Builders of wafer tools keep asking us for a clean way to shuttle 150 mm wafers between stations. Today they carry them by hand, or buy an open slide and cover it themselves. I'd like to sell a sealed, motorised linear axis with a front-opening wafer pod riding on it, as one set. Count on 600 a year at a middling price. We're a motion-axis shop, and only our portal mill takes a piece this long, so don't fill it up.

Stations lie up to 1.8 m apart, and a trip from stop to stop may take 2.5 s. It has to stop within ±0.1 mm each time. The pod takes 25 wafers at the usual 4.76 mm pitch and is set down by hand or hoist. People want to see whether it's loaded. Some will put other carriers on, so allow 7 kg. Everything must fit in 2.7 m long, 250 mm wide and 260 mm high, and weigh at most 18 kg with a full pod, because two people hang it in. If control is lost at full speed, the pod must stay on. Dirt from moving parts mustn't reach the wafers, and the wafers must be earthed to the frame.

It bolts to a flat frame with M5 screws from below, in two rows 66 mm apart at 200 mm pitch, plus two 4 mm pins 1,800 mm apart, 15 mm off the centre line. The tool supplies 48 V and 24 V DC, and suction at 2 kPa below the room through 6 mm tube. The motor electronics sit in its cabinet. Stations open the door with a T key (5 mm stem, 13 × 4 mm head, quarter turn) and two locating pins 110 mm apart, then take it off along the axis, at any stop. Rooms are 0 to 40 °C, and everything gets wiped with dilute isopropanol. Quick-wearing parts must be changeable with the axis still bolted in.

The designer's answer:

## What the move asks for

- **Speed.** At 3 m/s², 1.8 m in 2.5 s needs 0.81 m/s. I take 1.0 m/s: 1.8/1 + 1/3 = 2.13 s.
- **Stroke.** 2,000 mm, plus 6 mm to a bumper at each end.
- **Thrust.** I size for 8 kg on the plate. With 2.8 kg of own moving mass and 10 N drag: 10.8 × 3 + 10 = 42 N.
- **Runaway.** The same 10.8 kg at 1 m/s: ½ × 10.8 × 1² = 5.4 J.

## Moving two metres inside a closed body

| Choice | Taken | Rejected, and why |
|---|---|---|
| Drive | Toothed belt | Ball screw: 20 mm diameter, 17 mm root, 2 m free length: whirling limits it to about 640 rpm. A 40 mm lead then gives 0.43 m/s, half of what is needed. Linear motor: 2 m of magnets and a scale do not suit a middling price |
| Guide | Two ground raceways in the side walls | Bought 15 mm rail: at about 1.4 kg/m it weighs 3.1 kg against 1.1 kg, bringing the set near 17.4 of 18 kg. It also takes the belt's place in the middle |
| Closure | Steel strip lifted over the carriage | Bellows: for 1.8 m, folded to an eighth, they take 225 mm at each end, and they pump air at every move |
| Motor | Open-loop stepper | Servo: its encoder adds cost that ±0.1 mm may not need |

The body is 75 × 56 mm. The belt runs on edge, so the motor stands upright on the end block. It reaches 117 mm, well below the pod's handle.

## Belt and motor

A 15-tooth pulley of 5 mm pitch gives 75 mm a turn, so 1 m/s is 800 rpm. The 42 N needs 42 × 0.075/2π = 0.50 N·m, against 0.8 N·m from a 57 mm stepper at that speed. One full step is 0.375 mm. With 10 N drag against 101 N holding force, the lag is about 0.02 mm.

An Oldham coupling takes up offset between motor and pulley shaft, and keeps belt pull off the motor's bearings. The idler sits in a yoke that slides ±3 mm for tension. A hatch in the end block lets a new belt be laid round the fitted pulley.

## Balls and raceways

Each side has 20 loaded 5 mm balls in gothic grooves. With the load's centre at pod height, 133 mm above the balls, acceleration gives 8 × 3 × 0.133 = 3.2 N·m. The end balls then carry about 7 N each, weight included.

The base's lips are rolled down on the raceways, and the grooves are ground afterwards. Errors of the extrusion and of the rolling therefore do not reach the balls.

## Keeping dirt in

The strip is 50 × 0.15 mm over a 40 mm slot, which leaves 5 mm overlap a side, held by magnets. Three rollers lift it 8.5 mm and lay it back. Bent to R 150, it sees 200,000 × 0.15/300 = 100 MPa. Its far end slides ±1 mm under its clamp, because aluminium outgrows steel by about 0.6 mm in 20 K. A suction fitting near each end draws air inward through the gaps.

## Losing control at full speed

Braking takes 1²/(2 × 3) = 167 mm, so a limit sensor 3 mm before the bumper cannot stop a fast runaway. That falls to 12 × 50 mm urethane rods standing 14 mm out of their holders. I estimate 12 mm of crush and 1 kN. The holders bear on the end blocks, so no blow reaches the belt's tensioner.

## Seating and opening the pod

Three domed pins in radial 90° grooves locate the pod without rocking. Two quarter-turn locks swing over its tabs and cannot close on a pod that sits high.

The T key turns a cam with 11 mm cranks by 90°, from 25° past centre. The bars move 11 × (cos 25° − cos 65°) = 5.3 mm. Key play may lose 1.4 mm, and the bars reach about 3.2 mm into the frame, so 0.7 mm is left.

The door faces the motor. A wafer drawn fully out reaches 260 mm ahead of the carriage's middle, so the last such stop is 2,335 − 260 = 2,075 mm from the idler end. Beyond that, the pod is set down turned about, on a second set of grooves.

## What the main pieces are made of

| Pieces | Material, process | What that asks of the shape |
|---|---|---|
| Base, carriage | 6063-T6, extruded, milled | Constant section; the base's long cuts ganged on the portal mill |
| Raceways | 440C, drawn, hardened, ground | Run-out groove for the wheel |
| End blocks, yoke, belt anchors, motor flange, pod plate | 6061-T6, milled | Bearing seats bored in one set-up |
| Bumper holders | 6061-T6, turned | Round, with a press stud |
| Shafts, axles, pins | 303, turned, fits ground | Plain steps |
| Pulleys | C45, turned, milled, nickelled | Separate 304 flanges, staked on |
| Hatch and carriage covers, clamps, brackets | 304, laser cut, some bent | One thickness each |
| Sealing strip | 430 hard-rolled band | Stock width |
| Return caps and guides | Acetal, moulded | Draft; pockets for gates |
| Shell, window, door, door cover | Amber PC, moulded | Even walls, 0.5 to 1° draft |
| Wafer supports; sole | Dissipative PEEK; dissipative PC; moulded | Blind screw holes, so that no metal faces the wafers |
| Pod gaskets; wipers | FKM, moulded; nitrile, cut | Thin lips; flat outline |

At 600 sets a year the pod's slots and ribs are better moulded than cut. The moulds are the largest tooling item.

Bought: motor, belt, balls, bearings, magnets, slotted sensors, fittings, sockets with leads, inserts and screws.

## Putting it together

1. Slide in the raceways, roll the lips, grind the grooves, lay the magnets.
2. Fill the carriage with balls and slide it in from the motor end.
3. Fit idler, end blocks and bumpers, then the drive block and pulley shaft.
4. Feed in the belt through the hatch, wedge its ends, tension it.
5. Lay the strip, fit the outer rollers, cover and clamps.
6. Fit motor, sensors and leads, then plate, pod and locks.

## Check against the brief

| Target | Verdict |
|---|---|
| Stations 1.8 m apart, door opened at any | Met: 1,881 mm with the door facing the motor; the last 119 mm of stroke needs the pod turned about |
| 2.5 s | Met by calculation: 2.13 s |
| ±0.1 mm | To be tested; ±0.06 mm expected at constant temperature. The base outgrows a steel frame by about 0.02 mm a kelvin over 1.8 m, so past 2 K the controller must correct its stops. Lost steps show only at the next homing; how often to home must be settled |
| 25 wafers, 4.76 mm pitch | Met: 25 slots at 4.76 mm |
| Contents visible | To be tested through the ribbed amber wall |
| Set down by hand or hoist | To be tested: about 5 mm is free under the top handle; the buyer must name the hoist's gripper |
| 7 kg | Met by calculation for the drive: about 67 N against 42 N with 8 kg; the guide's life is to be tested |
| 2,700 × 250 × 260 mm | Met: 2,410 long, 219 wide with locks open, 227 high |
| 18 kg | Estimated 15.4 kg; to be weighed |
| Pod stays on in a runaway | Not shown: 1,000/10.8 × 8 = 740 N, 73 mm above the pins, tips the pod about the front pair, 40 mm from the locks: about 1.3 kN on the two tabs. These 3 mm tabs and the locks must be worked out for it, then tested |
| No dirt on the wafers | To be tested by particle count |
| Wafers earthed | To be tested: path through supports, screws, sole, pins, plate, carriage, balls and base |
| Frame, supplies, T key, locating pins | Met: 22 M5 threads, hole and slot for the pins, two 6 mm fittings, 5.3 × 14 mm keyhole, 5 mm bores 110 mm apart. The locating pins' diameter is still to be asked |
| 0 to 40 °C | To be tested; belt tension falls from about 137 to 72 N at 0 °C and rises to about 202 N at 40 °C, for which shaft and bearings must be worked out |
| Isopropanol | To be tested on the PC |
| Wear parts changed in place | Met for belt, strip, rollers and motor; missed for wipers and lip seals, which need the carriage out at the motor end, with plate, strip, belt, drive block and far end block taken off first. Before release, the mounting drawing must keep 185 mm free beyond the base to draw out the 178 mm carriage (the model does not yet show this free space, which ends 2,322 + 185 = 2,507 mm from the idler end, inside the 2,700 mm allowed), and one change must be tried on a bolted-down set, with no ball lost and the drive block back true |
| Portal mill not filled up | To be tested: an estimated 67 min a base, so 670 h a year; this must be set against the mill's free hours, with the grooves' grinding if it runs there |
| Middling price | Not costed; parts, moulds and labour must be priced before release |

The door gasket is the other thin margin: after play, creep and tolerances, about 0.4 mm of its 1.3 mm bend is left. Leak tests on moulded pods must confirm it, or the lip must grow. Greasing needs the pod lifted off.

design.py (build123d, millimetres) builds the pieces and their assembly, and ends with product, the parts list, where each made piece names the folder of its shop programs. Its other words: bodies: what moves as one, the first standing still; joins: how the copies of a body hold; joints: a tree, each at 0 in the pose drawn; after: joints that move first; holds_by: the pair that keeps a setting, or hand, or load; lifts_off: kept on by its weight, or free to be pulled out; stops: copies that meet at the end of a range; loops: pins that close a linkage; couples: gears, screws, belts and cables; order: each copy with the way it comes from, and how far; show: about six seconds of the product at work; stands: false if it is held, hung or bolted down; mounted: what a wall, door or bench holds; comes_out: pulls right out; along: threaded on before the wire is fixed; bends: pressed aside as the other moves; carries: the load of its use; yearly: how many are made in a year; spec: the ratings, loads, sizes and flows of such a product; drives: what moves each axis; tools: tool points with their payload; harnesses: wires and cables with their ends, holds and runs, cut to length. Part 1 of 4:

FILE: design.py
"""Cleanroom belt axis that carries a front-opening pod of 150 mm wafers.

x runs from the idler end to the motor, z = 0 is the mounting face, the suction fittings point to -y.
"""

from math import acos, atan2, copysign, cos, degrees, hypot, pi, radians, sin, sqrt, tan

from build123d import *


# ---- Screws and fits
PITCHES = {2.5: 0.45, 3: 0.5, 4: 0.7, 5: 0.8, 6: 1, 8: 1, 12: 1}  # M8 and M12 are the sockets' fine threads
CLEARANCE = {2.5: 2.7, 3: 3.4, 4: 4.5, 5: 5.5, 6: 6.6}
HEAD_ROOM = {3: 6, 4: 7.5}  # counterbores for ISO 4762
SUNK_HEAD = 2.24  # ISO 10642, in thread diameters
POINT = 0.3  # a drill's point, in diameters
PRESS, PLASTIC_PRESS, RUBBER_PRESS = 0.02, 0.06, 0.4  # interference in metal, in turned acetal, and of extruded rubber
LEAD_IN = 0.5  # chamfer of spigots and shaft ends
EDGE_R, CORNER_R = 0.5, 1  # edges of sections; corners of sections and blanks
BREAK_THROUGH = 2  # how far a cut runs on past a wall
GATE_ROOM = 0.6  # the depth of a pocket that clears a gate's vestige
REAM_STOCK, REAM_RUN_OUT = 0.2, 1
BEARINGS = {"683": (3, 7, 3), "686": (6, 13, 5), "698": (8, 19, 6), "6801": (12, 21, 5)}
SHOULDERS = {"683": 5.5, "686": 11.5, "6801": 18.5}  # the bore behind each outer ring

# ---- Body
LENGTH, WIDTH, HEIGHT = 2400, 75, 56
SIDE = WIDTH / 2
CARRIAGE_X = 1884
CAP_T, CAP_PROUD, CAP_R, CAP_EDGE_R = 11, 1, 3, 1.5
BLOCK_L, BLOCK_CHAMFER = 78, 0.8
BASE_END = LENGTH - BLOCK_L
BASE_L = BASE_END - CAP_T
SHOULDER_R, FOOT_R = 4, 1
BAND_Y, BAND_Z = 36, (12, 14.5, 33.5, 35)
T_SLOT_Z, T_SLOT_MOUTH, T_SLOT_W, T_SLOT_FLOOR, T_SLOT_R = 40, 3.3, 6, 33.4, 0.8  # takes DIN 562 M3 nuts
FLOOR, WALL_Y, LEDGE_Y, LEDGE_Z, LIP_Z, SLOT_Y = 7, 31.5, 25.5, 21, 51.5, 20
HAUNCH_Y, HAUNCH_Z = 28, 45  # metal round the upper tie screws
RELIEF_Y, RELIEF = 9, 0.5
MOUNT_PITCH, MOUNT_Y, MOUNT_THREAD = 200, 33, 9  # two rows of blind M5 under the side walls
MOUNT_HOLES = [(x, y, 0) for x in range(MOUNT_PITCH, LENGTH, MOUNT_PITCH) for y in (-MOUNT_Y, MOUNT_Y)]
MOUNT_DOWEL_D, MOUNT_DOWEL_SINK, MOUNT_SLOT_L = 4, 4.5, 7  # a hole and a slot, H7, for the two pins of the host's frame
MOUNT_DOWEL, MOUNT_SLOT = ((x, -15, 0) for x in (1.5 * MOUNT_PITCH, LENGTH - 1.5 * MOUNT_PITCH))
TIE_HOLES = [(y, z) for y in (-32.5, 32.5) for z in (5, 51)]
TIE_SINK, TIE_THREAD = 35, 14
BLOCK_DOWELS, BLOCK_DOWEL_D, BLOCK_DOWEL_L = [(y, FLOOR / 2) for y in (-20, 20)], 3, 10
BLOCK_DOWEL_SINK = BLOCK_DOWEL_L / 2 + 1
PLUG_L, PLUG_PLAY = 17, 0.3
PLUG_XS = (CAP_T + PLUG_L, BASE_END - PLUG_L)  # the inner faces of the idler block and the stop block
PLUG_Y, PLUG_FOOT_Y, PLUG_SHOULDER_Z, PLUG_R = WALL_Y - PLUG_PLAY, 22, 44, 3.5
PAD_Y, PAD_RAMP_Z = WALL_Y - 0.01, (30, 32)  # under the side screws the plugs are a push fit between milled lands of the walls
PORT_Z, PORT_XS, PORT_D, PORT_PITCH = 25, (38, 2284), 9.73, 0.907  # G1/8
SIDE_SCREW_XS, SIDE_THREAD = (19.5, 2312), 10

# ---- Sealing strip
STRIP_W, STRIP_T = 50, 0.15
STRIP_Z, STRIP_SEAT_Y = 55, 26.5
STRIP_LIFT, STRIP_R, STRIP_FOOT_X = 8.5, 150, 90  # its wave through the carriage, which bends it to 100 MPa
STRIP_SHIM_D, STRIP_SHIM_T, STRIP_FLOAT = 8, 0.25, 1  # the far end slides under its clamp: the base outgrows it by 0.6 in 20 K
MAGNET_Y, MAGNET_W, MAGNET_T, MAGNET_SEAT_W, MAGNET_SINK = 23, 4, 1.5, 4.1, 0.1
MAGNET_Z = STRIP_Z - MAGNET_SINK - MAGNET_T
NOTCH_R, NOTCH_Z = 2, LIP_Z - 1
LIP_X = (PLUG_XS[0] + NOTCH_R, PLUG_XS[1] - NOTCH_R)
CLAMP_L, CLAMP_W, CLAMP_T, CLAMP_SCREW_Y, CLAMP_THREAD = 16, 52, 1.5, 18, 13
CLAMP_XS = (CAP_T + PLUG_L / 2, BASE_END - PLUG_L / 2)
CLAMP_ZS = (STRIP_Z + STRIP_T, STRIP_Z + STRIP_SHIM_T)
STRIP_X = (CLAMP_XS[0] - CLAMP_L / 2 - CARRIAGE_X, CLAMP_XS[1] + CLAMP_L / 2 - STRIP_FLOAT - CARRIAGE_X)
STRIP_HOLES = [(x - CARRIAGE_X, d) for x, d in zip(CLAMP_XS, (CLEARANCE[6], STRIP_SHIM_D + 2 * STRIP_FLOAT))]

# ---- Ball guide
BALL_D, BALL_Y, BALL_Z, ROW_BALLS, TURN_BALLS = 5, 24.5, 14, 20, 2
BALLS = 2 * (ROW_BALLS + TURN_BALLS)  # in each circuit; their size is graded to take up the play
ARCH_R = 0.52 * BALL_D  # gothic arch: four-point contact at 45 degrees
ARCH_OFFSET = (ARCH_R - BALL_D / 2) / sqrt(2)
GROOVE_RELIEF_W, GROOVE_RELIEF = 1.6, 3.8  # the grinding wheel's run-out, and the retainer's way
RACE_GAP, RACE_T, RACE_H, RACE_RISE, RACE_LEAD = 0.5, 5, 8, 0.75, (0.2, 4)  # a base raceway's top rises to its back; its lead-in: deep, long
RACE_ENTRY, RACE_CROWN = (0.25, 2.5), (0.03, 8)  # a carriage raceway's ends: a ramp from under the return guide, then the crowning; deep, long
RACE_BACK = BALL_Y + RACE_GAP + RACE_T
RACE_SEAT_Y, RACE_SEAT_H = BALL_Y - RACE_GAP - RACE_T, RACE_H + 0.06  # the carriage's recess, with room for adhesive
RACE_X = (96, BASE_END - 1)
LIP_DROP = RACE_RISE * (RACE_BACK - LEDGE_Y) / RACE_T  # how far the base's lip is rolled down on the raceway
TURN_R, RETURN_D, CHANNEL_R = 5, 5.4, 2.6
TURN_Y, RETURN_Y = BALL_Y - TURN_R, BALL_Y - 2 * TURN_R
RETURN_CAP_L, RETURN_CAP_H, RETURN_CAP_Y, RETURN_CAP_R, RETURN_WEB_T = 9.5, 11, (10, 24.3), 6, 3
SCOOP_D, SCOOP_L, GUIDE_R, GUIDE_L = 4.3, 6, 2.3, 8
GUIDE_SEAT_R, GUIDE_SEAT_L = GUIDE_R + 0.03, GUIDE_L + 0.1
GUIDE_POCKET_R = 1.5  # in both ends of the seat, for the guide's gate
HUMP_LEAN = 0.6  # 3.6 degrees: the mould's halves shut on each other in the window of a return cap's flank
POST_Y, POST_W, POST_HOLE_D, POST_LEAN = 4.5, 5.6, 2.9, 0.2
CAP_PIN_Y, CAP_PIN_D, CAP_PIN_L, RETURN_MOUTH = 9, 2.5, 3, RETURN_D + 0.4
RETURN_SCREWS, RETURN_THREAD = [(POST_Y, -3), (POST_Y, 3)], 9
WIPER_T, WIPER_HEEL, WIPER_BITE, WIPER_SQUEEZE, WIPER_PLATE_T = 1.5, 16, 0.3, 0.2, 1.5
PEG_D, PEG_L, PEGS = 2, WIPER_T - WIPER_SQUEEZE, [(TURN_Y, -2.5), (TURN_Y, 2.5)]
POST_L = RETURN_CAP_L + PEG_L
RETAINER_D, RETAINER_R, RETAINER_Y, RETAINER_TIP_Y, RETAINER_SLOT, RETAINER_HOLE_D = 0.8, 1.2, BALL_Y + 3, 22.5, 0.9, 1.1
SEAL_AT, SEAL_BEAD, SEAL_NECK, SEAL_SLIT, SEAL_DROP, SEAL_TIP = (21.6, 22), 2.4, 1, 1.4, 2.2, 0.4

# ---- Carriage
STROKE, OVERTRAVEL = 2000, 6
CARRIAGE_L, CARRIAGE_Y, CARRIAGE_BOTTOM, CARRIAGE_TOP = 100, 23.5, 7.8, 67
END_X = CARRIAGE_L / 2
RETAINER_X, RETAINER_TIP_X = END_X + RETURN_CAP_L - RETAINER_SLOT + RETAINER_D / 2, END_X + POST_L + WIPER_PLATE_T
NECK_X, NECK_Y, NECK_Z, SEAT_Z = 34, 19, LIP_Z - 1, 49
FLANGE_X, FLANGE_Y, FLANGE_Z = 89, (27, 37), 56.6
FLANGE_MID = sum(FLANGE_Y) / 2
WING_X, WING_TOP, WING_STEP, WING_R = 17, 61.4, 59.2, 3.5
TUNNEL_W, TUNNEL_Z, TUNNEL_R = 28, (BALL_Z + RETURN_CAP_H / 2, 42.5), 1  # the floor is level with the return caps, under the sag of the belt's free run
ROLLER_D, ROLLER_X, LIFT_ROLLER_L, PRESS_ROLLER_L, ROLLER_AXLE_D, SHIM_T = 9, 78, 29.8, 51.8, 3, 1
ROLLER_CHAMFER, ROLLER_HOLE_D, ROLLER_NECK_D, ROLLER_NECK_L, ROLLER_SCREW_L = 0.3, ROLLER_AXLE_D + 0.02, 2.4, 3.15, 4
SLEEVE_D, SLEEVE_WALL = 4, 0.4
LIFT_SLEEVE_L, PRESS_SLEEVE_L = (length - 2 * BEARINGS["683"][2] for length in (LIFT_ROLLER_L, PRESS_ROLLER_L))
LIFT_Z = STRIP_Z + STRIP_LIFT - ROLLER_D / 2
PRESS_Z = STRIP_Z + STRIP_R - sqrt((STRIP_R - STRIP_T - ROLLER_D / 2)**2 - (STRIP_FOOT_X - ROLLER_X)**2)  # here the strip is 0.5 off its seat
ROLLERS = [(0, LIFT_Z, LIFT_ROLLER_L), (-ROLLER_X, PRESS_Z, PRESS_ROLLER_L), (ROLLER_X, PRESS_Z, PRESS_ROLLER_L)]
LIFT_POCKET_L, LIFT_POCKET_W, LIFT_POCKET_R, LIFT_POCKET_Z = ROLLER_D + 4, LIFT_ROLLER_L + 2 * SHIM_T + 0.2, 3.2, LIFT_Z - ROLLER_D / 2 - 1
GREASE_X, GREASE_Y, GREASE_D, GREASE_THREAD = 13, 16.5, 2, 3.8
GREASE_CROSS_L, NIPPLE_HOLE_L = FLANGE_Y[1] - GREASE_Y + GREASE_D, CARRIAGE_TOP - LIFT_Z - 0.5
COVER_T, COVER_Y, COVER_EAR_Z, COVER_EAR_R, COVER_SCREW_Z, COVER_THREAD, COVER_FLOAT = 0.8, 26.7, 64.4, 1.5, 60.5, 6, 0.6
COVER_Z, COVER_SEAT_Y, COVER_WING_X, COVER_WING_Y = 65.8, 28.6, 84, 28.2  # it lies on milled ledges, 1.15 above the press rollers
COVER_TOP = COVER_Z + COVER_T
STRIKER_Y, STRIKER_H = 30, 14  # the rib whose ends meet the bumpers
TABLE_SCREWS = [(x, y) for x in (-40, 40) for y in (-FLANGE_MID, FLANGE_MID)]
TABLE_DOWELS, DOWEL_D = [(-26, FLANGE_MID), (26, -FLANGE_MID)], 4

# ---- Belt drive: HTD 5M, 15 wide, 75 mm a turn
BELT_PITCH, BELT_W, BELT_BACK, BELT_Z, CORD_OFFSET = 5, 15, 1.55, 33, 0.57
TOOTH_R, TOOTH_SINK, GAP_R, TIP_R = 1.45, 0.6, 1.6, 0.4
TEETH, IDLER_MESH = 15, 8  # teeth of a pulley; those of the idler that are in the belt
LEAD = TEETH * BELT_PITCH
PULLEY_R = LEAD / (2 * pi) - CORD_OFFSET
PULLEY_L, PULLEY_HUB_D, PULLEY_FLANGE_D, PULLEY_FLANGE_T = 19, 17, 28, 1
PULLEY_SEAT_D = PULLEY_HUB_D - 0.1
PULLEY_RIM_D, PULLEY_RIM_H, PULLEY_RIM_R = (15.6, 18), 0.5, 0.4  # the hub's rim, rolled over the flange
PULLEY_Z = BELT_Z - PULLEY_L / 2
PULLEY_TOP = PULLEY_Z + PULLEY_L
IDLER_X, MOTOR_X = 74, 2364
ANCHOR_X, ANCHOR_Y, ANCHOR_Z, ANCHOR_SCREW = 80, 8, (20.5, 54.5), (41, 5.5)
ANCHOR_TAB = [(NECK_X + 1, 11, 2), (44, 11), (47, ANCHOR_Y, 6.5), (ANCHOR_X, ANCHOR_Y)]
ANCHOR_FLOOR = BELT_Z - BELT_W / 2 - 0.2
ANCHOR_GROOVES = [(END_X + (k + 0.5) * BELT_PITCH, TOOTH_SINK - PULLEY_R) for k in range(6)]
WEDGE_X, WEDGE_L, WEDGE_Z, WEDGE_BACK, WEDGE_ANGLE = 65, 28, (27, 41), 20.6, 10  # it takes up belts 0.25 thinner or thicker
WEDGE_SCREW_X, WEDGE_SCREW_Y, WEDGE_HOLE_D, WEDGE_BITE, WEDGE_LEAD, WEDGE_HEAD_Y = 8, 15.5, 3.6, 0.04, (0.3, 1), SLOT_Y - 0.3
BUMPER_AT, BUMPER_D, BUMPER_L, BUMPER_STROKE = (23, 34), 12, 50, 14  # urethane, 90 Shore A: a runaway with the rated load crushes it by 12, with 1 kN
BUMPER_SEAT_D, BUMPER_SINK, HOLDER_BORE, HOLDER_DEPTH = 11.5, 4, 14, BUMPER_L - BUMPER_STROKE  # gripped at its foot, with room to swell
HOLDER_D, HOLDER_STUD_D, HOLDER_STUD_L = 16, 8, 7
YOKE_X, YOKE_WEB_X, YOKE_Y, YOKE_TAIL_Z, YOKE_TOP, YOKE_R = (-40, 16), (-24, -15), 14, 20, 54.4, 2
YOKE_FOOT_Y, YOKE_LUG_Y, YOKE_LUG_H = LEDGE_Y - 0.6, RACE_BACK - 0.2, RACE_H - 0.2
YOKE_LOCK_X, YOKE_LOCK_Y, YOKE_TRAVEL, YOKE_WASHER_T, YOKE_GAP = -32, 8, 6, 0.8, 1  # the gap is left with the bumper crushed flush
IDLER_AXLE_D, IDLER_AXLE_Z, SPACER_T, SPACER_D, SPACER_PLAY = 6, (12, 54), 1.5, 8, 0.1
AXLE_FLAT, AXLE_FLAT_L, AXLE_SCREW_L, AXLE_SCREW_Z, IDLER_PLAY = 0.5, 5, 8, 49, 0.15
YOKE_JAWS = (PULLEY_Z - SPACER_T, PULLEY_TOP + SPACER_T + IDLER_PLAY)
TENSION_Y, TENSION_SINK, TENSION_THREAD = 26, 3.2, 14
TRAVEL_MIN = IDLER_X + YOKE_X[1] + YOKE_TRAVEL / 2 + YOKE_GAP + ANCHOR_X + BUMPER_STROKE
TRAVEL_MAX = TRAVEL_MIN + STROKE + 2 * OVERTRAVEL
HOLDER_LS = [abs(stop - plug) - END_X - BUMPER_STROKE for stop, plug in zip((TRAVEL_MIN, TRAVEL_MAX), PLUG_XS)]
CHAMBER_D, CHAMBER_Z, SUMP_D, SUMP_Z = 36, 21, 16, 10
BELT_WINDOW_W, BELT_WINDOW_H, BELT_WINDOW_R, BELT_WINDOW_END, ARCH_TOP = 30, 22, 6.5, -7, 42
HATCH_W, HATCH_COVER, HATCH_COVER_T, HATCH_THREAD = 37, (42, 40, 3), 1.5, 5.5  # the belt is laid round the fitted pulley through the block's free end
HATCH_SCREWS = [(0, BELT_Z - 15.5), (0, BELT_Z + 15.5)]
LOWER_BEARING_Z, LOWER_SEAT_Z = 14, 13.5  # it floats in its seat
UPPER_BEARING_Z, SPIGOT_Z = 44.5, 43.5  # it locates the shaft, between a shoulder and a snap ring
SNAP_RING_DS, SNAP_RING_T, SNAP_GROOVE = (19, 22), 1, 1.1
SHAFT_D, KEY_W, KEY_L, KEY_SINK, KEYWAY = 10, 3, 12, 1.8, 1.4  # DIN 6885
SHAFT_TIP_Z, SHAFT_PLAY, SHAFT_SETBACK, SHAFT_CHAMFER = 11.5, 0.02, 0.2, 0.3  # the steps stand back, so that the spacers bear
CIRCLIP_D, CIRCLIP_T, CIRCLIP_GROOVE = 7.6, 0.8, 0.9  # DIN 471
COUPLING_D, DOG_W, DOG_H, DOG_BORE = 26, 5, 2.7, 17  # Oldham coupling: two dogs on the shaft's head, two on the motor's hub
SHAFT_HEAD_Z, SHAFT_ROOM_D, SHAFT_ROOM_L = (52.5, 55), 7, 9  # the motor's shaft hangs free in head and disc
DISC_T, DISC_NOTCH, DISC_NOTCH_R, DISC_PLAY = 3, 6.5, 1.4, 0.3
HUB_Z = (SHAFT_HEAD_Z[1] + DISC_T + DISC_PLAY, 66)
HUB_SCREW, HUB_SLIT, HUB_HINGE_Y = (4.5, 7.5, sum(HUB_Z) / 2), 1, -10
UPPER_SPACER_D, UPPER_SPACER_T, LOWER_SPACER_DS = 14.5, UPPER_BEARING_Z - PULLEY_TOP, (11, 14)

# ---- Motor: NEMA 23
MOTOR_W, MOTOR_HOLES, MOTOR_PILOT_D, MOTOR_SHAFT_D, MOTOR_SHAFT_L = 57, 47.14, 38.1, 6.35, 21
MOTOR_FRONT, MOTOR_STACK, MOTOR_REAR, MOTOR_STACK_W, MOTOR_CORNER, MOTOR_CHAMFER = 8, 29, 12, 56.4, 5.5, 1
MOTOR_HOLE_D, MOTOR_NOTCH_D, MOTOR_SINK, MOTOR_EYE, MOTOR_SHAFT_SINK = 4.3, 11, 4.2, (14, 5), 3
MOTOR_SPOT_FACE = (22, 0.5)
MOTOR_PILOT_H, MOTOR_BORE, MOTOR_OUTLET_Y, MOTOR_OUTLET_W = 1.6, 6.4, 30, 10
MOTOR_PLUG = (6.8, 6.8, 6)  # its socket takes a Nano-Fit 2x2 plug: wide, high, deep
ADAPTER_W, ADAPTER_T, ADAPTER_CORNER, ADAPTER_SCREW_R, ADAPTER_SINK, ADAPTER_THREAD = 60, 12, 7.5, 24.5, 4.4, 10
SPIGOT_D, PILOT_SEAT_D, PILOT_SINK, HUB_ROOM_D, HUB_ROOM_Z = CHAMBER_D - 0.06, MOTOR_PILOT_D + 0.04, 3, COUPLING_D + 3, SHAFT_HEAD_Z[0] - 0.5
MOTOR_Z = HEIGHT + ADAPTER_T
MOTOR_TOP = MOTOR_Z + MOTOR_FRONT + MOTOR_STACK + MOTOR_REAR
MOTOR_SCREWS = [(i * MOTOR_HOLES / 2, j * MOTOR_HOLES / 2) for i in (-1, 1) for j in (-1, 1)]
ADAPTER_SCREWS = [(ADAPTER_SCREW_R, 0), (0, ADAPTER_SCREW_R), (-ADAPTER_SCREW_R, 0), (0, -ADAPTER_SCREW_R)]
BLOCK_X = (BASE_END - MOTOR_X, LENGTH - MOTOR_X)

# ---- Sensors and junction box on the far side
FLAG_L, FLAG_T, FLAG_BOTTOM, FLAG_TIP, FLAG_SCREW, FLAG_THREAD = 40, 1, 28, 62, (12, 57), 7
SENSOR_Y, SENSOR_Z, SENSOR_L, SENSOR_W, SENSOR_H = 47.5, 22, 6, 13.4, 13
SENSOR_SLOT, SENSOR_BRIDGE, SENSOR_FOOT, SENSOR_HOLE_D = 5, 4, (12, 3), 3.2
SENSOR_XS = (TRAVEL_MIN + OVERTRAVEL / 2 - FLAG_L / 2, TRAVEL_MIN + 60, TRAVEL_MAX - OVERTRAVEL / 2 + FLAG_L / 2)
SENSOR_SCREWS = [(8, SENSOR_Y - 3.5), (8, SENSOR_Y + 3.5)]
BRACKET_T, BRACKET_L, BRACKET_TOP, BRACKET_TIP, BRACKET_SCREW_X, CLINCH_D, SHEET_R = 1.5, 30, T_SLOT_Z + 5, SENSOR_Y + 9, 10, 4.2, 2
CLIP_XS, BREAKOUT_X, LEAD_Y, CLIP_Z = (340, 2170, 2270), 310, 40.75, 19
CLIP_L, CLIP_FOOT_T, CLIP_FOOT_Z, CLIP_WALL = 16, 1.5, 15, 1
DUCT_X, DUCT_H, DUCT_WALL = (355, 2155), 8.5, 0.8
BOX_X, BOX_Z, BOX_FLOOR, BOX_COVER_H, BOX_HOLLOW = (-32, 26), (12, 42), 22, 8.5, 6.5
BOX_END, BOX_WALL, BOX_R, BOX_SCREWS, BOX_THREAD, BOARD_THREAD = 9, 3, 4.2, [(-37, 36), (31, 28)], 9, 4.2
BOX_COVER_X, BOX_COVER_Z, BOX_COVER_R = (BOX_X[0] - BOX_END, BOX_X[1] + BOX_END), (BOX_Z[0] - BOX_WALL, BOX_Z[1] + BOX_WALL), 3
BOARD_X, BOARD_Z, BOARD_L, BOARD_W, BOARD_T, BOARD_R, BOARD_SCREW_X, BOARD_LIFT = -8, 27, 46, 26, 1.6, 3, 19, 3
SOCKET_Y, SOCKET_L = 30, 10
SOCKETS = {"Motor socket": (18.5, 12, 4, 2.9), "Sensor socket": (35, 8, 5, 1.7)}  # z, thread, pins, radius of the pins
LEAD_D, LEAD_PITCH, LEAD_ENTRY_Z, LEAD_ENTRY_W = 2.8, 4, 23, 14
MOTOR_LEAD_X, MOTOR_LEAD_D, MOTOR_ENTRY_W = 14, 5.2, 8

# ---- Pod plate
PLATE_L, PLATE_W, PLATE_Z, PLATE_R, PLATE_CHAMFER = 216, 186, (48, 66), 2, 0.5
DECK_L, DECK_W, DECK_R, DECK_TOP = 198, 156, 8, 72
SADDLE_W, SADDLE_Z = WIDTH + 2, HEIGHT + 1.5
SCREW_WAY_Z = 61  # the far end wall passes over the strip's screws
NEST_L, POCKET_R, GREASE_GUN_D = 2 * FLANGE_X + 14, 6.5, 10
POCKETS, POCKET_L, POCKET_W = [(x, y) for x in (-58, 58) for y in (-58, 58)], 68, 28
PINS = [(40, 57.5), (40, -57.5), (-60, 0)]  # the load port's three-pin pattern at half size
PIN_D, PIN_Z, PIN_SHANK_D, PIN_SHANK_L = 8, 74, 5, 4.8
LOCK_Y, LOCK_W, LOCK_Z, LOCK_R = 87.5, 10, (67, 81.4), 4  # a quarter turn swings a lock's nose over the seated pod's tab
LOCK_NOSE, LOCK_HEEL, LOCK_GAP, LOCK_HANDLE, LOCK_HANDLE_R = 14, 9, 0.3, 22, 2
PIVOT_D, PIVOT_L, PIVOT_THREAD, PIVOT_HEAD, PIVOT_PLAY = 5, 25, 8, (9, 3), 0.04  # a shoulder screw from below, tight in the lock
WAVE_WASHER_T, WAVE_WASHER_ROOM = 0.5, 0.6
PIVOT_Z = PLATE_Z[0] - WAVE_WASHER_ROOM + PIVOT_L
LOCK_TURN, STOP_PIN_R, STOP_PIN_D, STOP_PIN_L, STOP_PIN_SINK, STOP_SLOT = 90, 6.5, 2.5, 8, 5, 3

# ---- Pod; its pieces are built about the middle of the wafer stack
POD_Z, POD_WALL, DRAFT, FLOOR_R, ROOT_R = 147, 2.5, 0.5, 1.25, 0.7
SHELL_W, SHELL_H, SHELL_R = 175, 131, 13
FRAME_X, FRAME_W, FRAME_H, FRAME_R, SEAT_X, SEAT_R = (80.5, 110), 184, 139, 7, 83, 0.5
RIM_X, RIM_H, RIM_R, FLANGE_SLOPE, FLANGE_EDGE_R = (-97, -93), 132, 6, 0.25, 2
WINDOW_X, FRAME_LEAD = (-109, -97.2), 1.5
SILL_POCKET_L, SILL_POCKET_W = 6, 12  # in the frame's sill, for the gates of door and door cover
LIP_ROOT, LIP_GAP, GASKET_GRIP = 0.6, 2, 0.1  # both gaskets: half the lip's root, from there to the seat, and the foot's squeeze a side
GASKET_LIP = [(LIP_ROOT, 0), (3.7, 2.7), (3.7, 3.3), (3.1, 3.3), (-LIP_ROOT, 0)]  # (out, high); bent down 1.3 by about 0.012 N a mm
WINDOW_SEAL, WINDOW_LEDGE = (158.5, 114.5, 7.5), 3  # the gasket's line, inside the screws, and the shell's ledge that it meets
SEAL_RIB_T, GASKET_WALL, GASKET_LEG = 1.6, 1, 2.5  # the window's gasket straddles a rib
WINDOW_SPACER_DS, WINDOW_SPACER_L = (3.2, 5), RIM_X[0] - WINDOW_X[0] - POD_WALL
WINDOW_SCREWS = [(i * (FRAME_W / 2 - RIM_R), j * (RIM_H / 2 - RIM_R)) for i in (-1, 1) for j in (-1, 1)]
RIBS, RIB_PITCH, RIB_W, RIB_H, RIB_Y, RIB_X, WINDOW_RIB_L = 16, 6.7, 2.4, 1.5, 88.5, (-52, 70), 106
GRIP_H, GRIP_R, GRIP_INNER_R, SIDE_GRIP_X, SIDE_GRIP_L, WINDOW_GRIP_Y, WINDOW_GRIP_L = 20, 3.5, 1.5, -85, 22, 81, 14
GUSSET_X, GUSSET_Z, GUSSET_L = -87, 36, 16
ROOF_RIB_X, ROOF_RIB_Y, ROOF_RIB_L, ROOF_RIB_H = -64, 71, 166, 1
STUB_RIB_X, STUB_RIB_YS, STUB_RIB_L = -71, (35, 46), 36
MULLION_Y, MULLION_H = 66, 116
DIMPLES, ROOF_DIMPLE, DIMPLE_D, DIMPLE_SINK = [(-44, -59), (0, -59), (44, -59), (-86, 32), (86, 32)], (-77, 41, 63.3), 3.5, 1.2
HANDLE_BAR_X, HANDLE_BAR_W, HANDLE_STEM_X, HANDLE_STEM_W, HANDLE_Z = (-50, -8), 126, 74, 32, (70.5, 79)
HANDLE_SCREWS = [(-41, -54), (-41, -16), (-41, 16), (-41, 54), (-17, -54), (22, 0), (64, 0)]
HANDLE_R, HANDLE_CROTCH_R, HANDLE_EDGE_R, HANDLE_SINK = 4, 7, 1, 1
HANDLE_HOLES, HANDLE_HOLE_D = [(-41, 35), (-13, 6), (-6, 0)], 3.5
BREATHER_AT, BREATHER_L, BREATHER_W, BREATHER_Z, BREATHER_STEP = (67, -43), 22, 14, (68, 74), 4.5
BREATHER_R, BREATHER_WALL, BREATHER_ROOM, BREATHER_RIB, CAP_BOSS_D = 3, 2, (19, 10, 1.5), 1.5, 6.5
BREATHER_SEAT = BREATHER_Z[1] - BREATHER_WALL
CAP_SCREW_AT, VENT_AT = ((x, BREATHER_AT[1]) for x in (BREATHER_AT[0] - BREATHER_STEP, BREATHER_AT[0] + BREATHER_STEP))
FILTER_D, FILTER_SEAT_D, FILTER_T, FILTER_Z, VENT_D, VENT_BOSS_D = 7, 6.92, 1, 70.5, 5, 9.4
BOSS_D, INSERT_D, INSERT_L, INSERT_FLOOR = 7.5, 4, 4, SHELL_H / 2  # the inserts' holes end at the shell's skin
WELL_D, WELL_BOSS_D, WELL_R = 6.5, 10, 0.4  # where an M3 head is sunk
SOLE_X, SOLE_W, SOLE_Z, SOLE_T, SOLE_TAB_Y, SOLE_TAB_R = (-85, 75), 144, (-72.5, -66), 2, 77.5, 2
SOLE_TAB_L, SOLE_TAB_T = 30, 3
LOCK_NOSE_Z = POD_Z + SOLE_Z[0] + SOLE_TAB_T + LOCK_GAP
SOLE_R, SOLE_HOLE_L, GROOVE_L, GROOVE_R, GROOVE_WALL = 8, 5.5, 14, 1.5, 3
SOLE_SCREWS = [(x, s * y) for x, y in ((-68, 35), (0, 62), (60, 35)) for s in (-1, 1)]  # the middle pair backs the tabs
WAFER_D, WAFER_T, WAFER_FLAT = 150, 0.675, 57.5  # SEMI M1
SLOTS, SLOT_PITCH, SLOT_SPAN, SLOT_ROOT, SLOT_DEPTH, SLOT_FLARE = 25, 4.76, 152.5, 1.7, 8, 12  # 150 mm wafer slots
SUPPORT_X, SUPPORT_H, SUPPORT_T, BACKSTOP_Y, BACKSTOP_R = (-52.5, 66), 120.6, 2, 55, 1.5
SUPPORT_FRONT, SUPPORT_BACK, SUPPORT_SEAT_D = 58, -44, 7
SUPPORT_BOSS_D, SUPPORT_HOLE_D, SUPPORT_PILOT_D, SUPPORT_WASHER, BACKSTOP_T = 6.5, CLEARANCE[2.5], 2, (6, 0.5), (2.4, 2.8)
SUPPORT_SCREWS = [(SUPPORT_FRONT, -6.5 * RIB_PITCH), (SUPPORT_BACK, 1.5 * RIB_PITCH)]
SUPPORT_PADS = [(SUPPORT_FRONT, 6.5 * RIB_PITCH), (SUPPORT_BACK, -6.5 * RIB_PITCH)]
EARTH_AT, EARTH_LUG, EARTH_HOLE_L = (-55.5, 62), (7.5, 9.5), 7.5  # a screw and a steel sleeve tie each support's lug to the sole
EARTH_SLEEVE_D, EARTH_SLEEVE_L, EARTH_BORE, EARTH_BOSS_D, EARTH_BOSS_Z = 5, 12, 5.1, 8.5, -67
EARTH_CLEARANCE = 2.9  # the screws' holes in the sole, ISO 273 medium
EARTH_SCREWS, EARTH_SEAT_Z = [(EARTH_AT[0], s * EARTH_AT[1]) for s in (-1, 1)], SOLE_Z[0] + SOLE_T + EARTH_SLEEVE_L

# ---- Pod door
DOOR_X, DOOR_PLAY = (SEAT_X + LIP_GAP, 107.5), 0.3
DOOR_SEAL, GASKET_SINK = (168.2, 123.2, 10), 1.2  # the gasket's line, and its groove's depth
DOOR_W, DOOR_H = (size - 2 * (POD_WALL + DOOR_PLAY) for size in (FRAME_W, FRAME_H))
DOOR_R = FRAME_R - POD_WALL - DOOR_PLAY
DOOR_FLOOR = DOOR_X[0] + POD_WALL
DOOR_SINK, DOOR_SCREWS = 2, [(y, z) for y in (-78, 78) for z in (-56, 56)]
BAR_X, BAR_T, BAR_W, BAR_TIP_W, BAR_PLAY = DOOR_FLOOR + 0.1, 3, 32, 24, 0.2
BAR_HEEL, BAR_NECK, BAR_TIP, BAR_LEAD, BAR_LEAD_ANGLE = 3.5, DOOR_W / 2 - 2, FRAME_W / 2 + 0.5, 2, 30
KEEP_X, KEEP_W = (BAR_X - 0.5, BAR_X + BAR_T + 0.05), BAR_TIP_W + 1
BAR_GUIDE_Y, BAR_GUIDE_L, DOOR_RIB_T = 50, 60, 2
LOCATOR_Y, LOCATOR_D, LOCATOR_BOSS_D = 55, 5, 8
FINGER_Z, FINGER_WELL, FINGER_SINK = 34, (30, 15, 5), 9
KEYHOLE, KEYHOLE_SINK = (5.3, 14, 1.4), 5  # for a load port's T key (SEMI E62): stem 5, head 13 x 4
CAM_X, CAM_D, CAM_T, CAM_BORE, CAM_RING_X = BAR_X + BAR_T + BAR_PLAY, 32, 9, 18.7, 102
CAM_SHOULDER_X, CAM_BOSS_D = CAM_X + CAM_T + 0.1, 23
CAM_L, CAM_HUB_D, CAM_RING_D, CAM_RING_W, CAM_CORD = DOOR_X[1] - DOOR_PLAY - CAM_X, CAM_BORE - 0.5, 16, 2, 1.5
CRANK_R, CRANK_START, CRANK_TURN, CRANK_PIN_D, CRANK_HOLE_D, CRANK_SINK = 11, -25, 90, 3, 2.95, 7  # locked 25 degrees past centre
CRANK_Y, CRANK_Z = CRANK_R * cos(radians(CRANK_START)), CRANK_R * sin(radians(CRANK_START))
BAR_THROW = CRANK_Y - CRANK_R * cos(radians(CRANK_START + CRANK_TURN))
CUSHION_W, CUSHION_FOOT, CUSHION_R, CUSHION_L, CUSHION_WALL, CUSHION_SQUEEZE = 7, 9, 4, 118, 1, 0.8
CUSHION_ANGLE = 25  # either side of the middle: the two stand wider apart than a wafer's flat is long
CUSHION_X, CUSHION_Y = ((WAFER_D / 2 + CUSHION_R - CUSHION_SQUEEZE) * part(radians(CUSHION_ANGLE)) for part in (cos, sin))
CUSHION_GRIP, CUSHION_BARB, CUSHION_POCKET_T = 0.1, 0.8, 1.3  # the foot is this much larger than its pocket; the length of its barbs; the pocket's wall

X, Y, Z = Vector(1, 0, 0), Vector(0, 1, 0), Vector(0, 0, 1)
ON_FACE = (Align.CENTER, Align.CENTER, Align.MIN)
BOTH = (-1, 1)


# ---- Features

def facing(at, way):
    """A place whose z axis points that way."""
    return Plane(origin=at, z_dir=way, x_dir=Y if abs(way.X) else X).location


def across(x):
    """The sketch plane at x; it is drawn on in (y, z)."""
    return Plane.YZ.offset(x)


def pad(xs, ys, zs, mode=Mode.ADD):
    with Locations(Vector(*(sum(span) / 2 for span in (xs, ys, zs)))):
        Box(*(abs(b - a) for a, b in (xs, ys, zs)), mode=mode)


def notch(xs, ys, zs):
    pad(xs, ys, zs, Mode.SUBTRACT)


def about(half, middle=0):
    return middle - half, middle + half


def holes(places, way, d, depth, counterbore=None, countersink=None):
    """Holes that enter at the places and run that way; counterbore is (diameter, depth)."""
    with Locations(*[facing(at, way) for at in places]):
        Cylinder(d / 2, depth, align=ON_FACE, mode=Mode.SUBTRACT)
        if counterbore:
            Cylinder(counterbore[0] / 2, counterbore[1], align=ON_FACE, mode=Mode.SUBTRACT)
        if countersink:
            Cone(countersink / 2, d / 2, (countersink - d) / 2, align=ON_FACE, mode=Mode.SUBTRACT)


def core_d(d):
    return round(d - PITCHES[d], 2)


def core_depth(d, thread):
    return round(thread + 3 * PITCHES[d], 2)


def stepped(places, way, d, depth, pilot, floor):
    """Blind holes, with the pilot drill's run-out and point under them."""
    hole = turned([(0, 0), (d / 2, 0), (d / 2, depth), (pilot / 2, depth), (pilot / 2, floor), (0, floor + POINT * pilot)])
    with Locations(*[facing(at, way) for at in places]):
        add(hole, mode=Mode.SUBTRACT)


def tapped(places, way, d, depth, drill_depth=None):
    stepped(places, way, d, depth, core_d(d), drill_depth or core_depth(d, depth))


def reamed(places, way, d, depth):
    stepped(places, way, d, depth, round(d, 1) - REAM_STOCK, depth + REAM_RUN_OUT)


def bosses(tips, way, d, height):
    """Drafted bosses, from their tips that way to the wall they stand on."""
    with Locations(*[facing(at, way) for at in tips]):
        Cone(d / 2, d / 2 + height * tan(radians(2 * DRAFT)), height, align=ON_FACE)


def cored(places, way, d, depth):
    """Moulded holes, d across at the mouth, that narrow by the draft."""
    with Locations(*[facing(at, way) for at in places]):
        Cone(d / 2, d / 2 - depth * tan(radians(DRAFT)), depth, align=ON_FACE, mode=Mode.SUBTRACT)


def drafted(wide_x, narrow_x, width, height, radius, taper=DRAFT, inset=0):
    """A rounded prism along x that has these sizes, less the inset all round, at its wide end."""
    with BuildPart() as prism:
        with BuildSketch():
            RectangleRounded(width - 2 * inset, height - 2 * inset, radius - inset)
        extrude(amount=wide_x - narrow_x, taper=taper)
    return facing((wide_x, 0, 0), -X) * prism.part


def round_floor(piece, axis, level, radius=FLOOR_R):
    """Rounds the inside corners of a moulding's floor, which lies across the axis at that level."""
    fillet(piece.faces().filter_by(axis).filter_by_position(axis, *about(0.01, level)).edges(), radius)


def round_roots(piece):
    """Rounds the roots of the bosses that were added last."""
    fillet(piece.edges(Select.NEW), ROOT_R)


def blend(piece, feature):
    """Adds ribs or a flange to a moulding and rounds their roots."""
    wall = piece.part
    add(feature)
    fillet(new_edges(wall, feature, combined=piece.part), ROOT_R)


def symmetric(corners):
    """The corners, completed about u = 0."""
    return [*corners, *[(-c[0], *c[1:]) for c in reversed(corners)]]


def outline(corners, mirrored=False):
    """A face through corners (u, v) or (u, v, radius)."""
    if mirrored:
        corners = symmetric(corners)
    face = Face(Wire.make_polygon([c[:2] for c in corners]))
    for u, v, radius in (c for c in corners if len(c) == 3):
        face = face.fillet_2d(radius, [face.vertices().sort_by_distance((u, v))[0]])
    return face if face.normal_at().Z > 0 else -face


def turned(corners):
    """A solid of revolution about z through corners (r, z)."""
    with BuildPart() as piece:
        with BuildSketch(Plane.XZ):
            add(outline(corners))
        revolve(axis=Axis.Z)
    return piece.part


def ring(bore, outside, length):
    with BuildPart() as piece:
        with BuildSketch():
            Circle(outside / 2)
            Circle(bore / 2, mode=Mode.SUBTRACT)
        extrude(amount=length)
    return piece.part


# ---- Body

def raceway_seat(drop=0):
    """A base raceway's seat, in (y, z), from above, under a lip that is rolled down so far."""
    floor, roof = BALL_Z - RACE_H / 2, BALL_Z + RACE_H / 2 + RACE_RISE
    return [(LEDGE_Y, roof - drop), (RACE_BACK, roof), (RACE_BACK, floor), (LEDGE_Y, floor)]


def strip_seat():
    """The strip's land with the magnet's groove, in (y, z), from outside."""
    inner, outer = about(MAGNET_SEAT_W / 2, MAGNET_Y)
    return [(STRIP_SEAT_Y, HEIGHT), (STRIP_SEAT_Y, STRIP_Z), (outer, STRIP_Z), (outer, MAGNET_Z), (inner, MAGNET_Z), (inner, STRIP_Z)]


def base_body(drop):
    """The base, with the lips over the raceways rolled down so far."""
    lip_low, lip_high = about(T_SLOT_MOUTH / 2, T_SLOT_Z)
    nut_low, nut_high = about(T_SLOT_W / 2, T_SLOT_Z)
    outside = [(RELIEF_Y, RELIEF), (RELIEF_Y + RELIEF, 0), (SIDE, 0, FOOT_R), (SIDE, BAND_Z[0]), (BAND_Y, BAND_Z[1]), (BAND_Y, BAND_Z[2]), (SIDE, BAND_Z[3])]
    t_slot = [(SIDE, lip_low, T_SLOT_R), (BAND_Y, lip_low), (BAND_Y, nut_low), (T_SLOT_FLOOR, nut_low),
              (T_SLOT_FLOOR, nut_high), (BAND_Y, nut_high), (BAND_Y, lip_high), (SIDE, lip_high, T_SLOT_R)]
    top = [(SIDE, HEIGHT, SHOULDER_R), *strip_seat(), (SLOT_Y, STRIP_Z), (SLOT_Y, LIP_Z, EDGE_R)]
    inside = [(HAUNCH_Y, LIP_Z, CORNER_R), (HAUNCH_Y, HAUNCH_Z + WALL_Y - HAUNCH_Y), (WALL_Y, HAUNCH_Z), (WALL_Y, LEDGE_Z), (RACE_BACK, LEDGE_Z),
              (LEDGE_Y, LEDGE_Z - drop), *raceway_seat(drop), (LEDGE_Y, FLOOR, EDGE_R)]
    with BuildPart() as base:
        with BuildSketch(across(CAP_T)):
            add(outline(outside + t_slot + top + inside, mirrored=True))
        extrude(amount=BASE_L)
        with BuildSketch(Plane.XY.offset(NOTCH_Z)):  # the end blocks come up under the strip
            for end, lip in zip((CAP_T, BASE_END), LIP_X):
                with Locations((end, 0)):
                    RectangleRounded(2 * abs(lip - end), 2 * STRIP_SEAT_Y, NOTCH_R)
        extrude(amount=HEIGHT, mode=Mode.SUBTRACT)
        holes([(x, -BAND_Y, PORT_Z) for x in PORT_XS], Y, PORT_D, BAND_Y - WALL_Y + BREAK_THROUGH)
        for s in BOTH:
            holes([(x, s * BAND_Y, PORT_Z) for x in SIDE_SCREW_XS], -s * Y, CLEARANCE[5], BAND_Y - WALL_Y, countersink=5 * SUNK_HEAD)
        tapped(MOUNT_HOLES, Z, 5, MOUNT_THREAD)
        holes([MOUNT_DOWEL], Z, MOUNT_DOWEL_D, MOUNT_DOWEL_SINK)
        with BuildSketch():
            with Locations(MOUNT_SLOT):
                SlotOverall(MOUNT_SLOT_L, MOUNT_DOWEL_D)
        extrude(amount=MOUNT_DOWEL_SINK, mode=Mode.SUBTRACT)
        holes([(IDLER_X + YOKE_LOCK_X, s * YOKE_LOCK_Y, 0) for s in BOTH], Z, 4, FLOOR)
        tapped([(BASE_END, *at) for at in TIE_HOLES], -X, 4, TIE_THREAD)
        holes([(BASE_END, *at) for at in BLOCK_DOWELS], -X, BLOCK_DOWEL_D - PRESS, BLOCK_DOWEL_SINK)
    return base.part


def make_base():
    return base_body(LIP_DROP)


def ball_groove(stock=0):
    """A gothic arch about the ball's centre; it points to +u."""
    with BuildSketch() as groove:
        for s, mode in zip(BOTH, (Mode.ADD, Mode.INTERSECT)):
            with Locations((-ARCH_OFFSET, s * ARCH_OFFSET)):
                Circle(ARCH_R - stock, mode=mode)
        RectangleRounded(GROOVE_RELIEF, GROOVE_RELIEF_W, EDGE_R, align=(Align.MIN, Align.CENTER))
    return groove.sketch


def base_raceway_section(stock=0):
    back, half = RACE_GAP + RACE_T, RACE_H / 2
    with BuildSketch() as section:
        add(outline([(RACE_GAP, -half), (back, -half, EDGE_R), (back, half + RACE_RISE, EDGE_R), (RACE_GAP, half)]))
        add(ball_groove(stock), mode=Mode.SUBTRACT)
    return section.sketch


def flare(half, deep, long):
    """Opens both ends of a ball groove that runs along x."""
    with Locations(*[facing((s * half, 0, 0), -s * X) for s in BOTH]):
        Cone(BALL_D / 2 + deep, BALL_D / 2 - deep, 2 * long, align=ON_FACE, mode=Mode.SUBTRACT)


def make_base_raceway():
    """Built about the line of the balls; the groove flares at its ends, where balls and wipers run on."""
    half = (RACE_X[1] - RACE_X[0]) / 2
    with BuildPart() as raceway:
        extrude(Plane.YZ * base_raceway_section(), amount=half, both=True)
        flare(half, *RACE_LEAD)
    return raceway.part


def plug_corners():
    """What fills the base's end and carries the strip; the side screws clamp the walls to its pads."""
    ledge, top = LEDGE_Z + PLUG_PLAY, STRIP_SEAT_Y - PLUG_PLAY
    return symmetric([(PLUG_FOOT_Y, FLOOR, EDGE_R), (PLUG_FOOT_Y, ledge, PLUG_R), (PAD_Y, ledge), (PAD_Y, PAD_RAMP_Z[0]), (PLUG_Y, PAD_RAMP_Z[1]),
                      (PLUG_Y, PLUG_SHOULDER_Z, EDGE_R), (top, PLUG_SHOULDER_Z, PLUG_R), (top, STRIP_Z, EDGE_R)])

def make_idler_block():
    with BuildPart() as block:
        with BuildSketch(Plane.YZ):
            RectangleRounded(WIDTH + 2 * CAP_PROUD, HEIGHT + CAP_PROUD, CAP_R, align=(Align.CENTER, Align.MIN))
        extrude(amount=CAP_T)
        fillet(block.faces().sort_by(Axis.X)[0].edges(), CAP_EDGE_R)
        with BuildSketch(across(CAP_T)):
            add(outline(plug_corners()))
        extrude(amount=PLUG_L)
        holes([(0, s * TENSION_Y, BALL_Z) for s in BOTH], X, CLEARANCE[3], CAP_T, counterbore=(HEAD_ROOM[3], TENSION_SINK))
        tapped([(CLAMP_XS[0], s * CLAMP_SCREW_Y, STRIP_Z) for s in BOTH], -Z, 6, CLAMP_THREAD)
        for s in BOTH:
            tapped([(SIDE_SCREW_XS[0], s * PAD_Y, PORT_Z)], -s * Y, 5, SIDE_THREAD)
        reamed([(PLUG_XS[0], *BUMPER_AT)], -X, HOLDER_STUD_D, HOLDER_STUD_L + LEAD_IN)
    return block.part


def stop_corners():
    """The plug, with an arch over both belt runs."""
    return plug_corners() + symmetric([(-BELT_WINDOW_W / 2, FLOOR), (-BELT_WINDOW_W / 2, ARCH_TOP, PLUG_R)])


def make_stop_block():
    """Built about the base's far end."""
    with BuildPart() as block:
        with BuildSketch(Plane.YZ):
            add(outline(stop_corners()))
        extrude(amount=-PLUG_L)
        reamed([(-PLUG_L, *BUMPER_AT)], X, HOLDER_STUD_D, HOLDER_STUD_L + LEAD_IN)
        tapped([(CLAMP_XS[1] - BASE_END, s * CLAMP_SCREW_Y, STRIP_Z) for s in BOTH], -Z, 6, CLAMP_THREAD)
        for s in BOTH:
            tapped([(SIDE_SCREW_XS[1] - BASE_END, s * PAD_Y, PORT_Z)], -s * Y, 5, SIDE_THREAD)
    return block.part


def bumper_holder(length):
    """Built on the shoulder that bears on its end block. Its bore keeps the long bumper from buckling."""
    stud = HOLDER_STUD_D / 2 + PRESS
    with BuildPart() as holder:
        add(turned([(0, -HOLDER_STUD_L), (stud - LEAD_IN, -HOLDER_STUD_L), (stud, LEAD_IN - HOLDER_STUD_L), (stud, 0),
                    (HOLDER_D / 2, 0), (HOLDER_D / 2, length), (0, length)]))
        holes([(0, 0, length)], -Z, BUMPER_SEAT_D, HOLDER_DEPTH, counterbore=(HOLDER_BORE, HOLDER_DEPTH - BUMPER_SINK))
    return holder.part


def make_near_bumper_holder():
    """It reaches past the idler, so that no blow goes into the belt's tensioner."""
    return bumper_holder(HOLDER_LS[0])


def make_far_bumper_holder():
    return bumper_holder(HOLDER_LS[1])


def make_bumper():
    with BuildPart() as bumper:
        with BuildSketch():
            Circle(BUMPER_D / 2)
        extrude(amount=BUMPER_L)
    return bumper.part


def strip_slope():
    """The angle, in radians, at which the strip climbs from its seat to the lift roller."""
    drop = 2 * STRIP_R - STRIP_LIFT
    return atan2(STRIP_FOOT_X, drop) - acos(2 * STRIP_R / hypot(STRIP_FOOT_X, drop))


def make_sealing_strip():
    """Built about the carriage's middle, where the rollers lift it; left alone it lies flat."""
    slope = strip_slope()
    with BuildPart() as strip:
        with BuildSketch(Plane.XZ):
            with BuildLine():
                for t in (0, STRIP_T):
                    foot = (STRIP_FOOT_X - (STRIP_R - t) * sin(slope), STRIP_R - (STRIP_R - t) * cos(slope))
                    brow = ((STRIP_R + t) * sin(slope), STRIP_LIFT - STRIP_R + (STRIP_R + t) * cos(slope))
                    ThreePointArc((-brow[0], brow[1]), (0, STRIP_LIFT + t), brow)
                    for s, x in zip(BOTH, STRIP_X):
                        Line((s * brow[0], brow[1]), (s * foot[0], foot[1]))
                        TangentArc((s * STRIP_FOOT_X, t), (s * foot[0], foot[1]), tangent=(-s, 0))
                        Line((s * STRIP_FOOT_X, t), (x, t))
                for x in STRIP_X:
                    Line((x, 0), (x, STRIP_T))
            make_face()
        extrude(amount=STRIP_W / 2, both=True)
        for x, d in STRIP_HOLES:
            holes([(x, s * CLAMP_SCREW_Y, 0) for s in BOTH], Z, d, STRIP_T)
    return strip.part


def make_strip_clamp():
    with BuildPart() as clamp:
        with BuildSketch():
            RectangleRounded(CLAMP_L, CLAMP_W, CORNER_R)
            with GridLocations(0, 2 * CLAMP_SCREW_Y, 1, 2):
                Circle(CLEARANCE[6] / 2, mode=Mode.SUBTRACT)
        extrude(amount=CLAMP_T)
    return clamp.part


# ---- Carriage

def carriage_section():
    inner, outer = FLANGE_Y
    race_low, race_high = about(RACE_SEAT_H / 2, BALL_Z)
    with BuildSketch() as section:
        add(outline([(CARRIAGE_Y, CARRIAGE_BOTTOM, EDGE_R), (CARRIAGE_Y, race_low), (RACE_SEAT_Y, race_low), (RACE_SEAT_Y, race_high),
                     (CARRIAGE_Y, race_high), (CARRIAGE_Y, NECK_Z, CORNER_R), (NECK_Y, NECK_Z, EDGE_R), (NECK_Y, FLANGE_Z, CORNER_R),
                     (outer, FLANGE_Z, EDGE_R), (outer, CARRIAGE_TOP), (inner, CARRIAGE_TOP), (inner, WING_TOP)], mirrored=True))
        with Locations((CARRIAGE_Y, BUMPER_AT[1])):
            RectangleRounded(2 * (STRIKER_Y - CARRIAGE_Y), STRIKER_H, CORNER_R)
        with Locations((0, sum(TUNNEL_Z) / 2)):  # the belt's free run and the displaced air pass here
            RectangleRounded(TUNNEL_W, TUNNEL_Z[1] - TUNNEL_Z[0], TUNNEL_R, mode=Mode.SUBTRACT)
        for s in BOTH:
            with Locations((s * SEAL_AT[0], SEAL_AT[1])):
                Circle(SEAL_BEAD / 2, mode=Mode.SUBTRACT)
            with Locations((s * CARRIAGE_Y, SEAL_AT[1])):
                Rectangle(SEAL_BEAD, SEAL_SLIT, mode=Mode.SUBTRACT)
    return section.sketch


def make_carriage():
    inner, outer = FLANGE_Y
    with BuildPart() as carriage:
        extrude(Plane.YZ * carriage_section(), amount=FLANGE_X, both=True)
        for s in BOTH:
            notch((s * END_X, s * FLANGE_X), about(outer), (0, FLANGE_Z))
            notch((s * END_X, s * FLANGE_X), about(inner), (FLANGE_Z, CARRIAGE_TOP))
        for start, floor in ((NECK_X, SEAT_Z), (WING_X, WING_STEP)):  # the anchors' seats, and steps under the strip's slopes
            with BuildSketch(Plane.XY.offset(floor)):
                with GridLocations(2 * start + END_X, 0, 2, 1):
                    RectangleRounded(END_X, 2 * inner, WING_R)
            extrude(amount=CARRIAGE_TOP - floor, mode=Mode.SUBTRACT)
        with BuildSketch(Plane.XY.offset(LIFT_POCKET_Z)):
            RectangleRounded(LIFT_POCKET_L, LIFT_POCKET_W, LIFT_POCKET_R)
        extrude(amount=ROLLER_D, mode=Mode.SUBTRACT)
        notch(about(FLANGE_X), about(COVER_SEAT_Y), (COVER_Z, CARRIAGE_TOP))
        holes([(x, -outer, z) for x, z, _ in ROLLERS], Y, ROLLER_HOLE_D, 2 * outer)
        for x, z, _ in ROLLERS:
            holes([(x, FLANGE_MID, CARRIAGE_TOP)], -Z, 3, CARRIAGE_TOP - FLANGE_Z)
        holes([(*at, CARRIAGE_TOP) for at in TABLE_SCREWS], -Z, 5, CARRIAGE_TOP - FLANGE_Z)
        holes([(*at, CARRIAGE_TOP) for at in TABLE_DOWELS], -Z, DOWEL_D - PRESS, CARRIAGE_TOP - FLANGE_Z)
        for s in BOTH:
            holes([(s * END_X, t * RETURN_Y, BALL_Z) for t in BOTH], -s * X, RETURN_D, END_X, countersink=RETURN_MOUTH)
            holes([(s * END_X, t * CAP_PIN_Y, BALL_Z) for t in BOTH], -s * X, CAP_PIN_D, CAP_PIN_L + REAM_RUN_OUT)
            tapped([(s * END_X, t * y, BALL_Z + z) for t in BOTH for y, z in RETURN_SCREWS], -s * X, 2.5, RETURN_THREAD)
            holes([(s * ANCHOR_SCREW[0], t * ANCHOR_SCREW[1], SEAT_Z) for t in BOTH], -Z, 4, SEAT_Z - BELT_Z)
            tapped([(s * FLANGE_X, t * FLANGE_MID, COVER_SCREW_Z) for t in BOTH], -s * X, 3, COVER_THREAD)
            # Grease runs from the nipple under the strip and down into the return bore.
            tapped([(s * GREASE_X, s * FLANGE_MID, CARRIAGE_TOP)], -Z, 3, GREASE_THREAD, NIPPLE_HOLE_L)
            tapped([(s * GREASE_X, s * outer, LIFT_Z)], -s * Y, 3, GREASE_THREAD, GREASE_CROSS_L)
            tapped([(s * GREASE_X, s * GREASE_Y, CARRIAGE_BOTTOM)], Z, 3, GREASE_THREAD)
            holes([(s * GREASE_X, s * GREASE_Y, CARRIAGE_BOTTOM)], Z, GREASE_D, LIFT_Z - CARRIAGE_BOTTOM)
    return carriage.part


def carriage_raceway_section(stock=0):
    back, half = -RACE_GAP - RACE_T, RACE_H / 2
    with BuildSketch() as section:
        add(outline([(-RACE_GAP, half), (back, half, CORNER_R), (back, -half, CORNER_R), (-RACE_GAP, -half)]))
        add(ball_groove(stock), rotation=180, mode=Mode.SUBTRACT)
    return section.sketch
